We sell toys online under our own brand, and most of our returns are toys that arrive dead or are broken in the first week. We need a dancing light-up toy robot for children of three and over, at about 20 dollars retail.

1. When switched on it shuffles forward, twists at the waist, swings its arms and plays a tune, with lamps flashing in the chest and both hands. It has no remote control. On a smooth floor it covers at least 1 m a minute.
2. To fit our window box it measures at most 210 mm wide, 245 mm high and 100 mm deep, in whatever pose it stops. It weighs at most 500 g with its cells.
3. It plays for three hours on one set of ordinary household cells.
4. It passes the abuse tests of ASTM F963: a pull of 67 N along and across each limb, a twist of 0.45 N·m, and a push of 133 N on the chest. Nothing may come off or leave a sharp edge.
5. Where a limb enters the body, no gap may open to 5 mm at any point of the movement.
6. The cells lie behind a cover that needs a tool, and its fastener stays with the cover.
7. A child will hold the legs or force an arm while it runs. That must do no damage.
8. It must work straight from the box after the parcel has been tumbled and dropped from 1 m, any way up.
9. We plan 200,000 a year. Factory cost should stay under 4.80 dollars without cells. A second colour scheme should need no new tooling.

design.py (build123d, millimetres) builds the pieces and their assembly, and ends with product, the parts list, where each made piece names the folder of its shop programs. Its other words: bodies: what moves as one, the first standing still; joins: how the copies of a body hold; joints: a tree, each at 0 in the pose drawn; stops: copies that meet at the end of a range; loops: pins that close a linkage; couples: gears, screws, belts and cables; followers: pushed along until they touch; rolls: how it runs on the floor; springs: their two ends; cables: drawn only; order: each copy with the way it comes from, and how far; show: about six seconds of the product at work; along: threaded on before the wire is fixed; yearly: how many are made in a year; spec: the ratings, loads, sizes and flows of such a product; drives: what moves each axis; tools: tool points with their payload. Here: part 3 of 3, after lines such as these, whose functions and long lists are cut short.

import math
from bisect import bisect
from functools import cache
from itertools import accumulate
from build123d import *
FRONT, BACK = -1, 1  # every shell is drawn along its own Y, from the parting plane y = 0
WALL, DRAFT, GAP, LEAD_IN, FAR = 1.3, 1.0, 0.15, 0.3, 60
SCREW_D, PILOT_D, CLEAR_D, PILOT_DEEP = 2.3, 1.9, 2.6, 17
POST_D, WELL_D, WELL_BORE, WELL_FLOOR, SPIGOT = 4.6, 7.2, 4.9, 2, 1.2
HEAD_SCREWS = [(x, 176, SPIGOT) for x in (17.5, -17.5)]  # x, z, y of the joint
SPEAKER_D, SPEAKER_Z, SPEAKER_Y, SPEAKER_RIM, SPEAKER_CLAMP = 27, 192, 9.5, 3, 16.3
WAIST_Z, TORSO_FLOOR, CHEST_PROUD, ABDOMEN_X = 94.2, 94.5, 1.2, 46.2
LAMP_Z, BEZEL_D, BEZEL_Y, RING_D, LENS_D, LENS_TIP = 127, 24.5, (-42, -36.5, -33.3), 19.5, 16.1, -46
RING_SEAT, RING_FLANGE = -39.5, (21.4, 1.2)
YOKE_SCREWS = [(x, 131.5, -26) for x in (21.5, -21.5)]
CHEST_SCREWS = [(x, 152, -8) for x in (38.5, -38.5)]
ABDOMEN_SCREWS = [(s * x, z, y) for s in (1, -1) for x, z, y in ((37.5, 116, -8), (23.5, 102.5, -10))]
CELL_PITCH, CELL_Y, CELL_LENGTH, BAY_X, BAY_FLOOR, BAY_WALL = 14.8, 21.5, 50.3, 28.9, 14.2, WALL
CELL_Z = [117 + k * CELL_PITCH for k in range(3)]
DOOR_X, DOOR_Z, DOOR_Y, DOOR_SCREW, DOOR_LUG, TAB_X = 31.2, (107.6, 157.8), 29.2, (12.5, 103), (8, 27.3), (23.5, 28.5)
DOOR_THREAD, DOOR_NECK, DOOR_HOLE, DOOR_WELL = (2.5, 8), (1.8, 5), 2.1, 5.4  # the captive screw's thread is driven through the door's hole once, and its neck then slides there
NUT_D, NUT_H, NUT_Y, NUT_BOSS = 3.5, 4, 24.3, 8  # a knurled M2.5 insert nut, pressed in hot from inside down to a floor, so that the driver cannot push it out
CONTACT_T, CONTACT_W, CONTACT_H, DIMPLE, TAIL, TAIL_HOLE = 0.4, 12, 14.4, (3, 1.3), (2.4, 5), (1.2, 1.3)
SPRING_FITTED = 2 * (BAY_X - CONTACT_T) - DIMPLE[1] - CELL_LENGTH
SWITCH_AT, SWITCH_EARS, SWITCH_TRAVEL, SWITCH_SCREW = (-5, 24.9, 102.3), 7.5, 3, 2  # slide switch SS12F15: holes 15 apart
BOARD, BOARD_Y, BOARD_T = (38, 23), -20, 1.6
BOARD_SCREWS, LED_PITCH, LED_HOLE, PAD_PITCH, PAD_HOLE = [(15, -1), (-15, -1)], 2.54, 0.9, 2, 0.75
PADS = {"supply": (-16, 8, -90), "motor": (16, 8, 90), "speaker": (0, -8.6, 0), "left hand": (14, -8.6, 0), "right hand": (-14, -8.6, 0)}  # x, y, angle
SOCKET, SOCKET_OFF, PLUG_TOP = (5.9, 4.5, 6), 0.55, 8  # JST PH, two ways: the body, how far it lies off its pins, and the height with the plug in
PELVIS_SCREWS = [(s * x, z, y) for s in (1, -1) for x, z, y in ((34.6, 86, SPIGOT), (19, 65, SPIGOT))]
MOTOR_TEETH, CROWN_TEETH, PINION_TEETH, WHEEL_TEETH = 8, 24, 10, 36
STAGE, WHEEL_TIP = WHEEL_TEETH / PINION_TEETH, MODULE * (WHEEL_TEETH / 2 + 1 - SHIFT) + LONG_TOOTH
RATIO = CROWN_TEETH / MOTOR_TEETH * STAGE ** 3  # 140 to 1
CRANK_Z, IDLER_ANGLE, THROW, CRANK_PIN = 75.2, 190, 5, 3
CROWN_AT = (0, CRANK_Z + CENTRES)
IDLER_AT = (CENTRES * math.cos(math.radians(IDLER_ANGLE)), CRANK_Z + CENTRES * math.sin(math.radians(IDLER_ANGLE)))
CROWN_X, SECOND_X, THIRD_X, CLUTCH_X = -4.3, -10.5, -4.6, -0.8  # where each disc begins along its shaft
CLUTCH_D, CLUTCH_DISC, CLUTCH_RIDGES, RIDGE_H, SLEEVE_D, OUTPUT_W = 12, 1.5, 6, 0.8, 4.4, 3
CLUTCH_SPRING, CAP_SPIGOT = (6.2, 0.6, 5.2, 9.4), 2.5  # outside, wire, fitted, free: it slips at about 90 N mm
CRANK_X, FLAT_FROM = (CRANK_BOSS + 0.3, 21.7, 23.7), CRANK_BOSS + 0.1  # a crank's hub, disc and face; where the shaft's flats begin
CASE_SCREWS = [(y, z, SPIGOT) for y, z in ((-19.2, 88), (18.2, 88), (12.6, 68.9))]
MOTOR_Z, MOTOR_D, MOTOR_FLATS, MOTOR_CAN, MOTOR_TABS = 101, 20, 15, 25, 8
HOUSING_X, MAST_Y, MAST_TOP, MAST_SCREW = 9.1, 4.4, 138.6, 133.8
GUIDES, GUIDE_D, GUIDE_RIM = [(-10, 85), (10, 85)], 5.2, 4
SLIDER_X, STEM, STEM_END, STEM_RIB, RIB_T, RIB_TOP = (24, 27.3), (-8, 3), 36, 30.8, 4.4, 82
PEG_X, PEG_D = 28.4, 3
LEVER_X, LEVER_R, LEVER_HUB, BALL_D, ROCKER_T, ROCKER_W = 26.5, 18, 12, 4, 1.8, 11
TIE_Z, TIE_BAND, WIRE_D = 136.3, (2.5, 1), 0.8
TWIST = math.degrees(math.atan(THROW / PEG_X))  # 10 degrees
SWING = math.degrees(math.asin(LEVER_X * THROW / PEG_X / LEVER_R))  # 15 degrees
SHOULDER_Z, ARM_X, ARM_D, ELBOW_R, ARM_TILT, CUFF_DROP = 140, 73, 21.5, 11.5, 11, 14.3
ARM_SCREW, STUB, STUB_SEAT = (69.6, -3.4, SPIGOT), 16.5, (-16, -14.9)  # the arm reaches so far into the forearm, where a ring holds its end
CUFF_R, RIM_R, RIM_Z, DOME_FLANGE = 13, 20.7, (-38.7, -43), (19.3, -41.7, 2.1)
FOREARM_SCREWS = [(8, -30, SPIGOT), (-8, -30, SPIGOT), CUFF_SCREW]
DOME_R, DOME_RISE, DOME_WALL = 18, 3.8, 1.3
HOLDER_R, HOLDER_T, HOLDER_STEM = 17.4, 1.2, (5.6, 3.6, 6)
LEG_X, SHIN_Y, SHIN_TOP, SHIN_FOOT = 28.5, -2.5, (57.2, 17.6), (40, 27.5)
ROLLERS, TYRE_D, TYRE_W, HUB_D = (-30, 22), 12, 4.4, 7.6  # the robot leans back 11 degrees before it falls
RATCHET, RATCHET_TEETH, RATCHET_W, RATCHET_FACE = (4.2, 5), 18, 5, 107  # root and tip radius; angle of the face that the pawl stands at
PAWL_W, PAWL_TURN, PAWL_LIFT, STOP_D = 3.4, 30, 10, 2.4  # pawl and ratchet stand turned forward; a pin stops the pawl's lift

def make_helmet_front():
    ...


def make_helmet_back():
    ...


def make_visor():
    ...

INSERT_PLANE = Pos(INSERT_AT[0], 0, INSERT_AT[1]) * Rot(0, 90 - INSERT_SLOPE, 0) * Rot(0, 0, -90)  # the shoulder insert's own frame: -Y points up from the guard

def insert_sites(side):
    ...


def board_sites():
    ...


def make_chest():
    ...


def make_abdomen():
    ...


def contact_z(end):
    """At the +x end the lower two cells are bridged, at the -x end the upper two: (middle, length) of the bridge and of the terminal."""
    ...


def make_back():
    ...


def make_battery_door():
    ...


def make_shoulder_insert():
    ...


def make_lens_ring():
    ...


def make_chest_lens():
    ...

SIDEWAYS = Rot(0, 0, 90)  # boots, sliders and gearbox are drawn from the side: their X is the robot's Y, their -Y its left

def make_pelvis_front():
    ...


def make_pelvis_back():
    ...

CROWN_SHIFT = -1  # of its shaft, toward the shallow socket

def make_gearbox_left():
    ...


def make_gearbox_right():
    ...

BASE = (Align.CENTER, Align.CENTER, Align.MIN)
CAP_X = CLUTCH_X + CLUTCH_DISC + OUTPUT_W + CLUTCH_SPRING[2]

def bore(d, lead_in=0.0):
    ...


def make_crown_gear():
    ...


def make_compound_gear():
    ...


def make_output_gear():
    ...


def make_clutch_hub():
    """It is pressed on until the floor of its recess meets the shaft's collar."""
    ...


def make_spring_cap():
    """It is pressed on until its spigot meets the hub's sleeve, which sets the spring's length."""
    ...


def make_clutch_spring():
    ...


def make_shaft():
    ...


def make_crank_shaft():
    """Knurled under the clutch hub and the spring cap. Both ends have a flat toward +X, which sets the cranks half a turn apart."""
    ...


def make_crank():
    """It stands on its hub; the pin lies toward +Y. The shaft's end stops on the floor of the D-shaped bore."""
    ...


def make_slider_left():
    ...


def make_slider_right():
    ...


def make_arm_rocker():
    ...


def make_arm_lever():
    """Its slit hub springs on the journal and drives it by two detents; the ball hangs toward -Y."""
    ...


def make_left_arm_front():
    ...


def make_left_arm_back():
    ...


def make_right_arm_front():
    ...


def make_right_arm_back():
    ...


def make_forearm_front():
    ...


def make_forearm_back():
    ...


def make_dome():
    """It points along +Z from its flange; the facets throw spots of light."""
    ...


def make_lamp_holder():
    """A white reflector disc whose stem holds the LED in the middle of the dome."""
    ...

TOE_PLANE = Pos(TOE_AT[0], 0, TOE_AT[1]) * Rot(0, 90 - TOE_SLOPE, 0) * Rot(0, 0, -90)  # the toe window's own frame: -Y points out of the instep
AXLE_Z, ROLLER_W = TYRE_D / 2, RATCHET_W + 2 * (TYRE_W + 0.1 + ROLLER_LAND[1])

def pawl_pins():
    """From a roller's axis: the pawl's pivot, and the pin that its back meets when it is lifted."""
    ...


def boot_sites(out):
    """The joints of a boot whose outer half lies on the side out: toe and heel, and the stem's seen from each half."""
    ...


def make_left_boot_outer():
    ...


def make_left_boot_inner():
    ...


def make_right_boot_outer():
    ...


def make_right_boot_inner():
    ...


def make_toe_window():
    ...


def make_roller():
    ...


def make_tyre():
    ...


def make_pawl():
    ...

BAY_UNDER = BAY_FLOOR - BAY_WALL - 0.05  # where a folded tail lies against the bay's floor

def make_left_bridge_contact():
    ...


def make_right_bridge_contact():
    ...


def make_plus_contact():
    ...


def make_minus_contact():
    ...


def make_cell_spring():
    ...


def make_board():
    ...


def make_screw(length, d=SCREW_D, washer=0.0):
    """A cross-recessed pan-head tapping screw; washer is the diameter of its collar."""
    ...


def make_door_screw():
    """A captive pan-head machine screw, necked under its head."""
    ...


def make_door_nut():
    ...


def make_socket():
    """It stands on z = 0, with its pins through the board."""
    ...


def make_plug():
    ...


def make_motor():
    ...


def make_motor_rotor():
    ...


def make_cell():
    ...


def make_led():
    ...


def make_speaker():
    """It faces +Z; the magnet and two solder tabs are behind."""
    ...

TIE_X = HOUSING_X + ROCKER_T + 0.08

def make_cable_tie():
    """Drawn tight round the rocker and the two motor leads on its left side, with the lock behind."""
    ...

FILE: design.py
def make_switch():
    """Its mounting plate lies under z = 0."""
    with BuildPart() as part:
        with Locations((0, 0, -0.25)):
            Box(2 * SWITCH_EARS + 4.6, 5.8, 0.5)
        with Locations((0, 0, -2.75)):
            Box(10.6, 5.8, 5.5)
        with Locations(*((x, 0, -7) for x in (-3, 0, 3))):
            Box(0.4, 1.2, 3)
        with Locations((SWITCH_EARS, 0), (-SWITCH_EARS, 0)):
            bore(SWITCH_SCREW + 0.2)
        Box(3 + SWITCH_TRAVEL, 3.1, 6.1, mode=Mode.SUBTRACT)
    return part.part


def make_switch_knob():
    with BuildPart() as part:
        with Locations((0, 0, -3)):
            Box(3, 3, 11, align=BASE)
    return part.part


# ======== Places
def on_x(x, y, z, angle=0.0):
    """For a piece whose Z runs toward the robot's left."""
    return Pos(x, y, z) * Plane.YZ.location * Rot(0, 0, angle)


def on_y(x, z, y, side):
    """For a piece whose Z runs toward that side."""
    return Plane((x, y, z), x_dir=(1, 0, 0), z_dir=(0, side, 0)).location


def screwed(sites, side):
    return [on_y(x, z, y + side * WELL_FLOOR, side) for x, z, y in sites]


def meshing(wheel_angle, toward):
    """The angle of a pinion that lies in the direction toward from a wheel at wheel_angle."""
    return toward + 180 + (toward - wheel_angle) * STAGE + 180 / PINION_TEETH


def at_bay_end(end, z, inward=0.0):
    return Plane((end * (BAY_X - inward), CELL_Y, z), x_dir=(0, 0, 1), z_dir=(-end, 0, 0)).location


HANDS = {"left": 1, "right": -1}
THIRD_ANGLE = meshing(0, IDLER_ANGLE)
SECOND_ANGLE = meshing(THIRD_ANGLE, IDLER_ANGLE + 180)
CROWN_ANGLE = meshing(SECOND_ANGLE, 90)
MOTOR_ANGLE = 180 + 180 / MOTOR_TEETH + (CROWN_ANGLE - 90) * CROWN_TEETH / MOTOR_TEETH
SHOULDER = Pos(0, 0, SHOULDER_Z) * Rot(-ARM_TILT, 0, 0)
FOREARMS = [SHOULDER * Pos(h * ARM_X, 0, -CUFF_DROP) for h in HANDS.values()]
DOMES = [at * Pos(0, 0, DOME_FLANGE[1]) * Rot(180, 0, 0) for at in FOREARMS]
HOLDERS = [at * Pos(0, 0, -DOME_FLANGE[2]) for at in DOMES]
HAND_LAMPS = [at * Pos(0, 0, HOLDER_T + HOLDER_STEM[2]) for at in HOLDERS]
BOOTS = [Pos(h * LEG_X, 0, 0) * SIDEWAYS for h in HANDS.values()]
AXLES = [(h * LEG_X, y, AXLE_Z) for h in HANDS.values() for y in ROLLERS]
PIVOTS = [tuple(Vector(at) + Vector(0, *pawl_pins()[0])) for at in AXLES]
PLUS_ENDS = [1, -1, 1]  # the end of the bay that each cell's plus points to
SWITCH = on_y(SWITCH_AT[0], SWITCH_AT[2], SWITCH_AT[1], BACK)
SPEAKER = on_y(0, SPEAKER_Z, SPEAKER_Y, BACK)
BOARD_PLACE = on_y(0, LAMP_Z, BOARD_Y, BACK)
SOCKETS = {name: BOARD_PLACE * Pos(x, y) * Rot(0, 0, angle) * Rot(180, 0, 0) for name, (x, y, angle) in PADS.items()}  # on the bare side

if __name__ == "__main__":
    screw, long_screw, shin_screw, short_screw, collar_screw = make_screw(8), make_screw(10), make_screw(12), make_screw(5, SWITCH_SCREW), make_screw(6, washer=7)
    shaft, compound_gear, crank, lever, led = make_shaft(), make_compound_gear(), make_crank(), make_arm_lever(), make_led()
    insert, forearm_front, forearm_back, dome, holder = make_shoulder_insert(), make_forearm_front(), make_forearm_back(), make_dome(), make_lamp_holder()
    toe_window, roller, tyre, pawl = make_toe_window(), make_roller(), make_tyre(), make_pawl()
    cell_spring, cell, board_socket, plug = make_cell_spring(), make_cell(), make_socket(), make_plug()
    assembly = Compound(children=[
        Location() * make_pelvis_front(),  # Pelvis front-1
        Location() * make_pelvis_back(),  # Pelvis back-1
        *[at * screw for at in screwed(PELVIS_SCREWS, BACK)],  # Pelvis screw
        SIDEWAYS * make_gearbox_left(),  # Gearbox left-1
        SIDEWAYS * make_gearbox_right(),  # Gearbox right-1
        *[SIDEWAYS * at * screw for at in screwed(CASE_SCREWS, BACK)],  # Gearbox screw
        Pos(0, 0, MOTOR_Z) * make_motor(),  # Motor-1
        Pos(0, 0, MOTOR_Z) * Rot(0, 0, MOTOR_ANGLE) * make_motor_rotor(),  # Motor rotor-1
        *[on_x(x, *at) * shaft for x, at in ((CROWN_SHIFT, CROWN_AT), (0, IDLER_AT))],  # Shaft
        on_x(CROWN_X, *CROWN_AT, CROWN_ANGLE) * make_crown_gear(),  # Crown gear-1
        on_x(SECOND_X, 0, CRANK_Z, SECOND_ANGLE) * compound_gear,  # Compound gear-1
        on_x(THIRD_X, *IDLER_AT, THIRD_ANGLE) * compound_gear,  # Compound gear-2
        on_x(0, 0, CRANK_Z) * make_crank_shaft(),  # Crank shaft-1
        on_x(CLUTCH_X, 0, CRANK_Z) * make_clutch_hub(),  # Clutch hub-1
        on_x(CLUTCH_X + CLUTCH_DISC, 0, CRANK_Z) * make_output_gear(),  # Output gear-1
        on_x(CAP_X - CLUTCH_SPRING[2], 0, CRANK_Z) * make_clutch_spring(),  # Clutch spring-1
        on_x(CAP_X, 0, CRANK_Z) * make_spring_cap(),  # Spring cap-1
        *[Pos(0, 0, CRANK_Z) * Rot(0, turn, 0) * on_x(CRANK_X[0], 0, 0) * crank for turn in (0, 180)],  # Crank
        Location() * make_arm_rocker(),  # Arm rocker-1
        on_x(HOUSING_X + ROCKER_T + 0.1, 0, MAST_SCREW) * long_screw,  # Rocker screw-1
        Pos(0, 0, TIE_Z) * make_cable_tie(),  # Cable tie-1
        SIDEWAYS * make_slider_left(),  # Slider left-1
        SIDEWAYS * make_slider_right(),  # Slider right-1
        *[SIDEWAYS * on_y(y, z, side * (SLIDER_X[1] + 0.3), side) * collar_screw for side in (FRONT, BACK) for y, z in GUIDES],  # Guide screw
        BOOTS[0] * make_left_boot_outer(),  # Left boot outer-1
        BOOTS[0] * make_left_boot_inner(),  # Left boot inner-1
        BOOTS[1] * make_right_boot_outer(),  # Right boot outer-1
        BOOTS[1] * make_right_boot_inner(),  # Right boot inner-1
        *[at * TOE_PLANE * toe_window for at in BOOTS],  # Toe window
        *[foot * at * screw for foot, out in zip(BOOTS, (FRONT, BACK)) for at in screwed(boot_sites(out)[0], -out)],  # Boot screw
        *[foot * at * shin_screw for foot, out in zip(BOOTS, (FRONT, BACK)) for at in screwed(boot_sites(out)[2], -out)],  # Shin screw
        *[on_x(*at) * shaft for at in AXLES],  # Axle
        *[on_x(*at, PAWL_TURN) * roller for at in AXLES],  # Roller
        *[on_x(*at) * Pos(0, 0, s * (RATCHET_W + TYRE_W) / 2) * tyre for at in AXLES for s in (1, -1)],  # Tyre
        *[on_x(*at, PAWL_TURN) * pawl for at in PIVOTS],  # Pawl
        Location() * make_chest(),  # Chest-1
        Location() * make_abdomen(),  # Abdomen-1
        Location() * make_back(),  # Back-1
        *[at * screw for at in screwed(CHEST_SCREWS + ABDOMEN_SCREWS, BACK)],  # Torso screw
        *[Rot(0, 0, turn) * INSERT_PLANE * Pos(0, -0.05, 0) * insert for turn in (0, 180)],  # Shoulder insert
        *[at * long_screw for at in screwed(insert_sites(BACK), BACK)],  # Shoulder screw
        on_y(0, LAMP_Z, RING_SEAT, FRONT) * make_lens_ring(),  # Lens ring-1
        on_y(0, LAMP_Z, RING_SEAT, FRONT) * make_chest_lens(),  # Chest lens-1
        *[on_y(*site, BACK) * screw for site in YOKE_SCREWS],  # Yoke screw
        BOARD_PLACE * make_board(),  # Board-1
        on_y(0, LAMP_Z, BOARD_Y, FRONT) * led,  # Chest LED-1
        *[on_y(x, z, BOARD_Y, FRONT) * screw for x, z, _ in board_sites()],  # Board screw
        *[at * board_socket for at in SOCKETS.values()],  # Socket
        *[at * plug for at in SOCKETS.values()],  # Plug
        at_bay_end(1, contact_z(1)[0][0]) * make_left_bridge_contact(),  # Left bridge contact-1
        at_bay_end(-1, contact_z(-1)[0][0]) * make_right_bridge_contact(),  # Right bridge contact-1
        at_bay_end(1, CELL_Z[2]) * make_plus_contact(),  # Plus contact-1
        at_bay_end(-1, CELL_Z[0]) * make_minus_contact(),  # Minus contact-1
        *[at_bay_end(-end, z, CONTACT_T) * cell_spring for end, z in zip(PLUS_ENDS, CELL_Z)],  # Cell spring
        *[at_bay_end(-end, z, CONTACT_T + SPRING_FITTED) * cell for end, z in zip(PLUS_ENDS, CELL_Z)],  # Cell
        Location() * make_battery_door(),  # Battery door-1
        on_y(*DOOR_SCREW, DOOR_LUG[1] + WELL_FLOOR, BACK) * make_door_screw(),  # Door screw-1
        on_y(*DOOR_SCREW, NUT_Y, BACK) * make_door_nut(),  # Door nut-1
        SWITCH * make_switch(),  # Switch-1
        SWITCH * Pos(SWITCH_TRAVEL / 2, 0, 0) * make_switch_knob(),  # Switch knob-1
        *[SWITCH * Pos(s * SWITCH_EARS, 0, -0.5) * Rot(180, 0, 0) * short_screw for s in (1, -1)],  # Switch screw
        Location() * make_helmet_front(),  # Helmet front-1
        Location() * make_helmet_back(),  # Helmet back-1
        Location() * make_visor(),  # Visor-1
        SPEAKER * make_speaker(),  # Speaker-1
        *[on_y(0, SPEAKER_Z + s * SPEAKER_CLAMP, SPEAKER_Y, FRONT) * collar_screw for s in (1, -1)],  # Speaker screw
        *[at * screw for at in screwed(HEAD_SCREWS, BACK)],  # Helmet screw
        SHOULDER * make_left_arm_front(),  # Left arm front-1
        SHOULDER * make_left_arm_back(),  # Left arm back-1
        SHOULDER * make_right_arm_front(),  # Right arm front-1
        SHOULDER * make_right_arm_back(),  # Right arm back-1
        *[SHOULDER * at * screw for at in screwed([(h * ARM_SCREW[0], *ARM_SCREW[1:]) for h in HANDS.values()], BACK)],  # Elbow screw
        *[on_x(h * LEVER_X, 0, SHOULDER_Z) * lever for h in HANDS.values()],  # Arm lever
        *[at * forearm_front for at in FOREARMS],  # Forearm front
        *[at * forearm_back for at in FOREARMS],  # Forearm back
        *[arm * at * screw for arm in FOREARMS for at in screwed(FOREARM_SCREWS, BACK)],  # Forearm screw
        *[at * dome for at in DOMES],  # Dome
        *[at * holder for at in HOLDERS],  # Lamp holder
        *[at * led for at in HAND_LAMPS],  # Hand LED
    ])


# ======== The product
def copies(name, *numbers):
    return [f"{name}-{n}" for n in numbers or (1,)]


def ones(*names):
    return [f"{name}-1" for name in names]


def put(names, way=None, travel=30, **more):
    return {"put": names, **({"from": way, "travel": travel} if way else {}), **more}


def spot(place, *at):
    return list((place * Pos(*at)).position)


def made(names, material, finish, **more):
    return {name: {"folder": name.lower().replace(" ", "_"), "material": material, "finish": finish, **more} for name in names.split(", ")}


def collar_screw_spec():
    return {"bought": "washer-head tapping screw 2.3x6", "material": "steel", "finish": "zinc steel", "grams": 0.4,
            "threads": [{"male": True, "d": SCREW_D, "pitch": -1, "from": [0, 0, 0], "to": [0, 0, -6]}]}


X, Y, Z, MINUS_X, MINUS_Y = [1, 0, 0], [0, 1, 0], [0, 0, 1], [-1, 0, 0], [0, -1, 0]
WHEELS = [f"{hand} {end}" for hand in HANDS for end in ("front", "rear")]
MOTOR_NAME = "DC motor 130, 4.5 V 1 W, 9000 rpm, with 8-tooth pinion"
SWITCH_NAME = "slide switch SS12F15G8, 50 V 0.5 A"
BACKWARD = spot(Rot(-ARM_TILT, 0, 0), 0, 1, 0)  # the way in which an arm's halves part


def leg_steps(hand, k):
    inward, side = [-HANDS[hand], 0, 0], hand.capitalize()
    return {"group": f"{hand} leg", "steps": [
        put(ones(f"{side} boot outer")),
        put(copies("Axle", 2 * k + 1, 2 * k + 2), inward),
        *(put([f"@roller {n}"], inward) for n in (2 * k + 1, 2 * k + 2)),
        put(copies("Pawl", 2 * k + 1, 2 * k + 2), inward),
        put(copies("Toe window", k + 1), inward, 40),
        put(ones(f"Slider {hand}"), inward),
        put(ones(f"{side} boot inner"), inward, 45),
        put(copies("Boot screw", 2 * k + 1, 2 * k + 2) + copies("Shin screw", k + 1), inward, 35)]}


def arm_steps(hand, k):
    side, up = hand.capitalize(), spot(Rot(-ARM_TILT, 0, 0), 0, 0, 1)
    return [
        {"group": f"{hand} lamp", "steps": [put(copies("Lamp holder", k + 1)), put(copies("Hand LED", k + 1), [-v for v in up]), put(copies("Dome", k + 1), [-v for v in up])]},
        # The lamp's leads, with their plug on, are laid in the open front half
        {"group": f"{hand} elbow", "steps": [put(ones(f"{side} arm front")), put(ones(f"{side} arm back"), BACKWARD), put(copies("Elbow screw", k + 1), BACKWARD)]},
        {"group": f"{hand} arm", "steps": [
            put(copies("Forearm front", k + 1)), put([f"@{hand} elbow"], BACKWARD), put([f"@{hand} lamp"], BACKWARD, 45),
            put(copies("Forearm back", k + 1), BACKWARD, 45), put(copies("Forearm screw", 3 * k + 1, 3 * k + 2, 3 * k + 3), BACKWARD)]}]


def wire(colour, *points):
    """A 28 AWG stranded wire through (body, point) pairs."""
    at = [Vector(*p) for _, p in points]
    ways = [(at[min(i + 1, len(at) - 1)] - at[max(i - 1, 0)]).normalized() for i in range(len(at))]
    return {"d": WIRE_D, "finish": f"{colour} plastic", "through": [[body, list(p), list(w)] for (body, _), p, w in zip(points, at, ways)]}


def in_torso(*points):
    return [("torso", p) for p in points]


BEND_R = 2.8


def from_plug(name, k):
    """A lead leaves its plug square, turns back, and passes the board's edge."""
    x, turn = (1 - 2 * k) * PAD_PITCH / 2, [math.radians(angle) for angle in range(0, 181, 45)]
    bend = [(x, BEND_R * (1 - math.cos(a)), PLUG_TOP + 0.3 + BEND_R * math.sin(a) * 0.95) for a in turn]
    return in_torso(*(spot(SOCKETS[name], *at) for at in [(x, 0, PLUG_TOP - 1), *bend, (x, 2 * BEND_R, 2), (x, 2 * BEND_R, -3)]))


def hand_wire(hand, k):
    """From the board through the hollow journal, round the screws of elbow and cuff, and down to the LED."""
    h, n, y = HANDS[hand], list(HANDS).index(hand), k - 0.5
    arm = [spot(SHOULDER, h * x, y, z) for x, z in ((25, 0), (42, 0), (58, 0), (67, 3), (75, 0.5), (78.5, -9), (79, -23), (76, -32), (ARM_X, -39))]
    leg = [spot(HAND_LAMPS[n], (2 * k - 1) * spread, 0, z) for spread, z in ((0.6, -14), (LED_PITCH / 2, -4))]
    slack = in_torso((h * (15.5 + y), -10, 141.5), (h * (15.5 + y), -4.5, 141.5), (h * 18.5, y - 1, SHOULDER_Z + 0.3))
    return wire(("black", "red")[k], *from_plug(f"{hand} hand", k), *slack, *((f"{hand} arm", p) for p in arm + leg))


def speaker_wire(k):
    """From the board round the pivot's shelf and up the neck."""
    x = 2 * k - 1
    return wire("yellow", *from_plug("speaker", k), *in_torso((x - 4.5, -13, 141), (x / 2 - 8.5, -10, 143.5), (x - 6, -5, 149.5), (x, 0, 158), (x + 2, 0, 172), (8 + x, -1, 184 + 3 * k), spot(SPEAKER, 9.5, -2 * x, -5.5), spot(SPEAKER, 9.5, -2 * x, -0.8)))


def motor_wire(k):
    """From the board in a slack bow to the rocker, down under the tie and round to its tab."""
    way, x, top = 2 * k - 1, TIE_X + WIRE_D / 2, MOTOR_Z + MOTOR_CAN + 4.5
    tied = [(x + 2.5, 3.2 * way - 2.5, 146), (x, 3.2 * way, TIE_Z + 5.5), (x, 3.2 * way, TIE_Z + 2), (x, 3.2 * way, TIE_Z - 0.5), (x + 0.3, 5.5 * way, top + 2), (x - 2, 8 * way, top + 2), (3, way * MOTOR_TABS, top + 3), (0, way * MOTOR_TABS, top)]
    return wire(("red", "black")[k], *from_plug("motor", k), *in_torso((21, -13 + k, 123 + k), (20, -12 + k, 132), (18, -10 + k, 143)), *(("pelvis", p) for p in tied))


def switch_tag(x):
    return "torso", spot(SWITCH, x, 0, -8.5)


BALL_RISE = LEVER_R * (1 - math.cos(math.radians(SWING))) / (LEVER_X / math.cos(math.radians(TWIST)) - LEVER_X)  # a lever's ball rises this much in its fork for each mm that it runs outward
TAIL_X, TAIL_Y = BAY_X - 2.5, BAY_UNDER - CONTACT_T
PLATES = ones("Minus contact", "Left bridge contact", "Right bridge contact", "Plus contact")
HEADERS, PLUGS = (copies(name, *range(1, len(PADS) + 1)) for name in ("Socket", "Plug"))
STRIDE = round(4 * THROW - math.pi * TYRE_D / RATCHET_TEETH)  # for each turn of the crank: both strokes, less half a ratchet tooth at each step

product = {
    "name": "Dancing light-up toy robot",
    "yearly": 200000,
    "pieces": {
        **made("Helmet front, Helmet back, Chest, Back, Battery door, Pelvis front, Pelvis back, Left arm front, Left arm back, Right arm front, Right arm back, Lamp holder, "
               "Left boot outer, Left boot inner, Right boot outer, Right boot inner, Gearbox left, Gearbox right", "ABS", "white plastic"),
        **made("Abdomen, Forearm front, Forearm back", "ABS", "black plastic"),
        **made("Lens ring", "ABS", "#d8262c plastic"),
        **made("Visor, Shoulder insert", "PC", "#121012 plastic"),
        **made("Chest lens", "PC", "#1a9cc4 plastic"),
        **made("Toe window", "PC", "#2a1a12 plastic"),
        **made("Dome", "PC", "clear"),
        **made("Crown gear, Compound gear, Output gear, Clutch hub, Spring cap, Crank, Arm rocker, Arm lever, Roller, Pawl", "acetal (POM)", "#eeeadc plastic"),
        **made("Slider left, Slider right", "zinc Zamak 5", "zinc steel"),  # die-cast and tumbled
        **made("Tyre", "TPE", "dark grey rubber"),
        **made("Shaft, Crank shaft", "cold-heading steel C10C", "nickel steel"),
        "Axle": {"folder": "shaft", "material": "cold-heading steel C10C", "finish": "nickel steel"},
        **made("Clutch spring", "stainless steel 304", "stainless steel"),
        **made("Cell spring", "spring steel", "nickel steel"),
        **made("Left bridge contact, Right bridge contact, Plus contact, Minus contact", "steel DC01", "nickel steel", set=True),  # soft plates; the coils do the pressing
        **made("Board", "FR4", "green plastic"),
        "Motor": {"bought": MOTOR_NAME, "material": "steel", "finish": "zinc steel", "grams": 16},
        "Motor rotor": {"bought": MOTOR_NAME, "material": "steel", "finish": "steel", "grams": 1},
        "Switch": {"bought": SWITCH_NAME, "material": "steel", "finish": "zinc steel", "grams": 1},
        "Switch knob": {"bought": SWITCH_NAME, "material": "PA6", "finish": "black plastic", "grams": 0.1},
        "Speaker": {"bought": "speaker 27 mm, 8 ohm 0.25 W", "material": "steel", "finish": "black plastic", "grams": 5},
        "Chest LED": {"bought": "LED 5", "finish": "clear"},  # blue
        "Hand LED": {"bought": "LED 5", "finish": "clear"},  # colour-changing
        "Cell": {"bought": "CELL AA", "grams": 23},  # alkaline
        "Socket": {"bought": "JST B2B-PH-K header, 2 A", "material": "PA6", "finish": "white plastic", "grams": 0.1},
        "Plug": {"bought": "JST PHR-2 plug with crimped contacts, 2 A", "material": "PA6", "finish": "white plastic", "grams": 0.1},
        "Cable tie": {"bought": "cable tie 2.5 x 100", "material": "PA6", "finish": "white plastic", "grams": 0.2},
        **{f"{name} screw": {"bought": "TAPPING 2.3x8"} for name in ("Pelvis", "Gearbox", "Boot", "Torso", "Yoke", "Board", "Helmet", "Elbow", "Forearm")},
        **{f"{name} screw": {"bought": "TAPPING 2.3x10"} for name in ("Rocker", "Shoulder")},
        "Shin screw": {"bought": "TAPPING 2.3x12"},
        "Switch screw": {"bought": "TAPPING 2x5"},
        "Door screw": {"bought": "captive pan-head screw M2.5x8, necked", "material": "steel", "finish": "nickel steel", "grams": 0.4,
                       "threads": [{"male": True, "d": DOOR_THREAD[0], "pitch": 0.45, "from": [0, 0, -DOOR_NECK[1]], "to": [0, 0, -DOOR_THREAD[1]]}]},
        "Door nut": {"bought": f"INSERT M{DOOR_THREAD[0]}x{NUT_H}"},
        "Guide screw": collar_screw_spec(),
        "Speaker screw": collar_screw_spec()},
    "bodies": {
        "pelvis": ones("Pelvis front", "Pelvis back", "Gearbox left", "Gearbox right", "Motor", "Arm rocker", "Cable tie"),
        "motor": ones("Motor rotor"),
        "crown gear": ones("Crown gear"),
        "second gear": copies("Compound gear", 1),
        "third gear": copies("Compound gear", 2),
        "crank": ones("Crank shaft", "Clutch hub", "Output gear", "Clutch spring", "Spring cap") + copies("Crank", 1, 2),
        **{f"{hand} leg": ones(f"Slider {hand}", f"{hand.capitalize()} boot outer", f"{hand.capitalize()} boot inner") + copies("Toe window", k + 1) + copies("Shin screw", k + 1)
           + copies("Boot screw", 2 * k + 1, 2 * k + 2) + copies("Axle", 2 * k + 1, 2 * k + 2) for k, hand in enumerate(HANDS)},
        **{f"{name} roller": copies("Roller", k + 1) + copies("Tyre", 2 * k + 1, 2 * k + 2) for k, name in enumerate(WHEELS)},
        **{f"{name} pawl": copies("Pawl", k + 1) for k, name in enumerate(WHEELS)},
        "torso": ones("Chest", "Abdomen", "Back", "Lens ring", "Chest lens", "Board", "Chest LED", "Battery door", "Door screw", "Door nut", "Switch",
                      "Helmet front", "Helmet back", "Visor", "Speaker") + PLATES + copies("Torso screw", *range(1, 7)) + copies("Cell", 1, 2, 3) + copies("Cell spring", 1, 2, 3) + HEADERS + PLUGS
        + [c for name in ("Shoulder insert", "Shoulder screw", "Yoke screw", "Board screw", "Switch screw", "Speaker screw", "Helmet screw") for c in copies(name, 1, 2)],
        "switch": ones("Switch knob"),
        **{f"{hand} arm": ones(f"{hand.capitalize()} arm front", f"{hand.capitalize()} arm back") + copies("Forearm screw", 3 * k + 1, 3 * k + 2, 3 * k + 3)
           + [f"{name}-{k + 1}" for name in ("Elbow screw", "Arm lever", "Forearm front", "Forearm back", "Dome", "Lamp holder", "Hand LED")] for k, hand in enumerate(HANDS)}},
    "joins": [
        *([copy, "Crank shaft-1", "press"] for copy in ("Clutch hub-1", "Spring cap-1", "Crank-1", "Crank-2")),
        *([copy, "Gearbox left-1", "press"] for copy in copies("Shaft", 1, 2)),
        *([f"Tyre-{k + 1}", f"Roller-{k // 2 + 1}", "press"] for k in range(8)),
        *([f"Arm lever-{k + 1}", f"{hand.capitalize()} arm {half}-1", "press"] for k, hand in enumerate(HANDS) for half in ("front", "back")),
        *([f"Hand LED-{k}", f"Lamp holder-{k}", "glue"] for k in (1, 2)),
        *([copy, "Board-1", "solder"] for copy in ones("Chest LED") + HEADERS),
        *([plug, header, "press"] for plug, header in zip(PLUGS, HEADERS)),
        ["Door nut-1", "Back-1", "press"],
        ["Cable tie-1", "Arm rocker-1", "tie"],
        *([plate, "Back-1", "stake"] for plate in PLATES),
        *([f"Cell spring-{k + 1}", plate, "solder"] for k, plate in enumerate(PLATES[:3]))],
    "joints": [
        {"name": "crank", "type": "hinge", "on": "pelvis", "moves": "crank", "at": [0, 0, CRANK_Z], "axis": X},
        {"name": "third gear", "type": "hinge", "on": "pelvis", "moves": "third gear", "at": [0, *IDLER_AT], "axis": X},
        {"name": "second gear", "type": "hinge", "on": "pelvis", "moves": "second gear", "at": [SECOND_X, 0, CRANK_Z], "axis": X},
        {"name": "crown gear", "type": "hinge", "on": "pelvis", "moves": "crown gear", "at": [CROWN_X, *CROWN_AT], "axis": X},
        {"name": "motor", "type": "hinge", "on": "pelvis", "moves": "motor", "at": [0, 0, MOTOR_Z], "axis": Z},
        *({"name": f"{hand} leg", "type": "slide", "on": "pelvis", "moves": f"{hand} leg", "at": [h * sum(SLIDER_X) / 2, 0, GUIDES[0][1]], "axis": Y, "range": [-THROW, THROW]} for hand, h in HANDS.items()),
        {"name": "waist", "type": "hinge", "on": "pelvis", "moves": "torso", "at": [0, 0, TORSO_FLOOR + WALL], "axis": Z, "range": [-TWIST, TWIST]},
        *({"name": f"{hand} shoulder", "type": "hinge", "on": "torso", "moves": f"{hand} arm", "at": [h * 51, 0, SHOULDER_Z], "axis": X, "range": [-SWING, SWING]} for hand, h in HANDS.items()),
        *({"name": f"{name} roller", "type": "hinge", "on": f"{name.split()[0]} leg", "moves": f"{name} roller", "at": at, "axis": X} for name, at in zip(WHEELS, AXLES)),
        *({"name": f"{name} pawl", "type": "hinge", "on": f"{name.split()[0]} leg", "moves": f"{name} pawl", "at": at, "axis": X, "range": [-PAWL_LIFT, 1]} for name, at in zip(WHEELS, PIVOTS)),
        {"name": "switch", "type": "slide", "on": "torso", "moves": "switch", "at": SWITCH_AT, "axis": X, "range": [-SWITCH_TRAVEL, 0]}],
    "stops": [{"joint": f"{name} pawl", "at": -PAWL_LIFT, "between": [f"Pawl-{k + 1}", f"{name.split()[0].capitalize()} boot outer-1"]} for k, name in enumerate(WHEELS)],
    "couples": [
        {"follows": "third gear", "drive": "crank", "ratio": -STAGE, "between": ["Compound gear-2", "Output gear-1"]},
        {"follows": "second gear", "drive": "third gear", "ratio": -STAGE, "between": ["Compound gear-1", "Compound gear-2"]},
        {"follows": "crown gear", "drive": "second gear", "ratio": -STAGE, "between": ["Crown gear-1", "Compound gear-1"]},
        {"follows": "motor", "drive": "crown gear", "ratio": CROWN_TEETH / MOTOR_TEETH, "between": ["Motor rotor-1", "Crown gear-1"]}],
    "loops": [
        *({"between": [f"{hand} leg", "crank"], "type": "slot", "at": [h * sum(SLIDER_X) / 2, 0, CRANK_Z + h * THROW], "axis": X, "along": Z} for hand, h in HANDS.items()),
        {"between": ["torso", "left leg"], "type": "slot", "at": [PEG_X, 0, TORSO_FLOOR + WALL / 2], "axis": Z, "along": X},
        *({"between": ["pelvis", f"{hand} arm"], "type": "slot", "at": [h * LEVER_X, 0, SHOULDER_Z - LEVER_R], "axis": [h * BALL_RISE, 0, -1], "along": [h, 0, BALL_RISE]} for hand, h in HANDS.items())],
    "followers": [{"joint": f"{name} pawl", "between": [f"Pawl-{k + 1}", f"Roller-{k + 1}"], "toward": 1} for k, name in enumerate(WHEELS)],
    "rolls": {"along": MINUS_Y, "wheels": [[f"{name} roller", f"Tyre-{2 * k + 1}", f"Tyre-{2 * k + 2}"] for k, name in enumerate(WHEELS)]},
    # 0.8 mN m at 9000 rpm through 140 to 1 at 58%; the clutch caps the peak
    "drives": [{"joint": "crank", "by": ["Motor-1", "Motor rotor-1"], "rated": round(0.0008 * RATIO * 0.58, 3), "peak": 0.09, "speed": int(9000 * 6 / RATIO)}],
    "tools": [{"on": f"Dome-{k + 1}", "at": spot(at, 0, 0, DOME_RISE + DOME_R), "payload_kg": 0} for k, at in enumerate(DOMES)],  # the hands are lamps and carry nothing
    "springs": [
        {"copy": "Clutch spring-1", "from": ["crank", [CAP_X - CLUTCH_SPRING[2], 0, CRANK_Z]], "to": ["crank", [CAP_X, 0, CRANK_Z]]}],
    # One rail: three AA cells, 4.5 V, 0.35 A on average and 0.5 A at the peaks of the tune; the clutch slips before the motor stalls at 1 A.
    # Plus terminal > slide switch (the only stop) > board, through a 0.75 A resettable fuse > minus terminal.
    # Motor, 0.25 A: transistor Q1, two wires, tied to the rocker and slack across the waist. Speaker, 8 ohm: transistor Q2, two wires up the neck.
    # Hand LEDs, 12 mA each: chip outputs, two slack wires along the axis of each journal, which the swing only twists.
    # Chest LED: soldered into the board. There are no brakes, encoders or sensors.
    # Each pair of leads ends in a keyed plug, which goes into the front of the board while chest and abdomen are off.
    "cables": [
        wire("red", *in_torso((TAIL_X, TAIL_Y, CELL_Z[2]), (25.5, 9.5, 146), (23, 9.5, 142), (22, 11.3, 133), (21.5, 11.3, 120), (19.5, 11.3, 111), (13, 12.5, 103.5), (4, 13, 101.5)), switch_tag(3)),
        wire("red", switch_tag(0), *in_torso((-9, 12, 102), (-16, 5, 107), (-20, -4, 115), (-21.3, -11, 117.6)), *from_plug("supply", 1)[::-1]),
        wire("black", *in_torso((-TAIL_X, TAIL_Y, CELL_Z[0]), (-26, 7, 116), (-23, -3, 117), (-22, -11, 119.3)), *from_plug("supply", 0)[::-1]),
        *(motor_wire(k) for k in (0, 1)),
        *(speaker_wire(k) for k in (0, 1)),
        *(hand_wire(hand, k) for hand in HANDS for k in (0, 1))],
    "order": [
        {"group": "clutch", "steps": [put(ones("Crank shaft")), *(put(ones(name), X) for name in ("Clutch hub", "Output gear", "Clutch spring", "Spring cap"))]},
        *({"group": f"roller {k}", "steps": [put(copies("Roller", k)), put(copies("Tyre", 2 * k - 1), X, 10), put(copies("Tyre", 2 * k), MINUS_X, 10)]} for k in range(1, 5)),
        *(leg_steps(hand, k) for k, hand in enumerate(HANDS)),
        *(step for k, hand in enumerate(HANDS) for step in arm_steps(hand, k)),
        {"group": "speaker", "steps": [put(ones("Helmet back")), put(ones("Speaker"), MINUS_Y, 40), put(copies("Speaker screw", 1, 2), MINUS_Y, 40)]},
        {"group": "head", "steps": [put(ones("Helmet front")), put(ones("Visor"), Y, 40), put(["@speaker"], Y, 30), put(copies("Helmet screw", 1, 2), Y)]},
        {"group": "board", "steps": [put(ones("Board")), put(ones("Chest LED") + HEADERS, MINUS_Y, 10)]},
        {"group": "chest", "steps": [put(ones("Chest")), put(ones("Lens ring"), Y, 50), put(ones("Chest lens"), Y, 50), put(ones("Abdomen"), Y, 50), put(copies("Yoke screw", 1, 2), Y, 40)]},
        *({"group": f"contact {k}", "steps": [put([plate]), put(copies("Cell spring", k), [way, 0, 0], 10)]}
          for k, plate, way in zip((1, 2, 3), PLATES, PLUS_ENDS)),
        {"group": "back", "steps": [put(ones("Back")), put(ones("Door nut"), MINUS_Y, 50), *(put([f"@contact {k}"], Y) for k in (1, 2, 3)), put(ones("Plus contact"), Y),
                                    put(ones("Switch", "Switch knob"), MINUS_Y, 50), put(copies("Switch screw", 1, 2), MINUS_Y, 45)]},
        put(ones("Gearbox left")),
        put(copies("Shaft", 1, 2), MINUS_X), put(["@clutch"], MINUS_X, 45), put(copies("Compound gear", 2), MINUS_X), put(ones("Motor", "Motor rotor"), MINUS_X),
        put(ones("Crown gear"), MINUS_X), put(copies("Compound gear", 1), MINUS_X),
        put(ones("Gearbox right"), MINUS_X), put(copies("Gearbox screw", 1, 2, 3), MINUS_X),
        put(copies("Crank", 1), X, 15), put(copies("Crank", 2), MINUS_X, 15),
        put(ones("Arm rocker"), Z), put(ones("Rocker screw"), X), put(ones("Cable tie"), in_place="tied"),
        put(["@left leg"], X), put(copies("Guide screw", 1, 2), X), put(["@right leg"], MINUS_X), put(copies("Guide screw", 3, 4), MINUS_X),
        put(ones("Pelvis front"), MINUS_Y, 40), put(ones("Pelvis back"), Y, 40), put(copies("Pelvis screw", 1, 2, 3, 4), Y, 45),
        put(["@back"], Y, 40),
        put(["@left arm"], MINUS_Y, 50), put(["@right arm"], MINUS_Y, 50),
        *(put(copies("Arm lever", k + 1), path=[[-7 * h, 0, 0], [0, 0, 4], [0, -50, 0]]) for k, h in enumerate(HANDS.values())),
        put(["@head"], MINUS_Y, 55), put(copies("Shoulder insert", 1, 2), MINUS_Y, 45),
        put(["@board"], MINUS_Y), put(copies("Board screw", 1, 2), MINUS_Y), put(PLUGS, MINUS_Y),
        put(["@chest"], MINUS_Y, 50),
        put(copies("Torso screw", *range(1, 7)) + copies("Shoulder screw", 1, 2), Y, 50),
        put(copies("Cell", 1, 2, 3), Y),
        put(ones("Battery door"), turn={"at": [0, DOOR_Y + 1.1, DOOR_Z[1]], "axis": X, "angle": 6}, path=[[0, 0.25, -2.4], [0, 15, 0]]),
        put(ones("Door screw"), Y, 15)],  # driven through the door into the nut
    # Each boot in turn stands on its pawls while the other rolls
    "show": [{"light": True, "seconds": 0.5}, {"move": {"crank": 6 * 360, "roll": 6 * STRIDE}, "seconds": 5.6, "steady": True}],
    "spec": {"size": [188, 85, 220], "grams": 465, "volts": 4.5, "watts": 2.2, "run_hours": 3,
             # A toy's abuse tests (ASTM F963): a pull of 67 N along each limb and across it, a twist of 0.45 N m, and a push of 133 N
             "loads": [*({"on": "Left boot outer-1", "newtons": 67, "way": way} for way in (X, Y, [0, 0, -1])), {"on": "Chest lens-1", "newtons": 133, "way": Y},
                       *({"on": "Forearm front-1", "newtons": 67, "way": way} for way in (X, [0, 0, -1])),
                       {"on": "Helmet front-1", "newtons": 67, "way": Z}, {"joint": "waist", "newton_metres": 0.45}]}
}
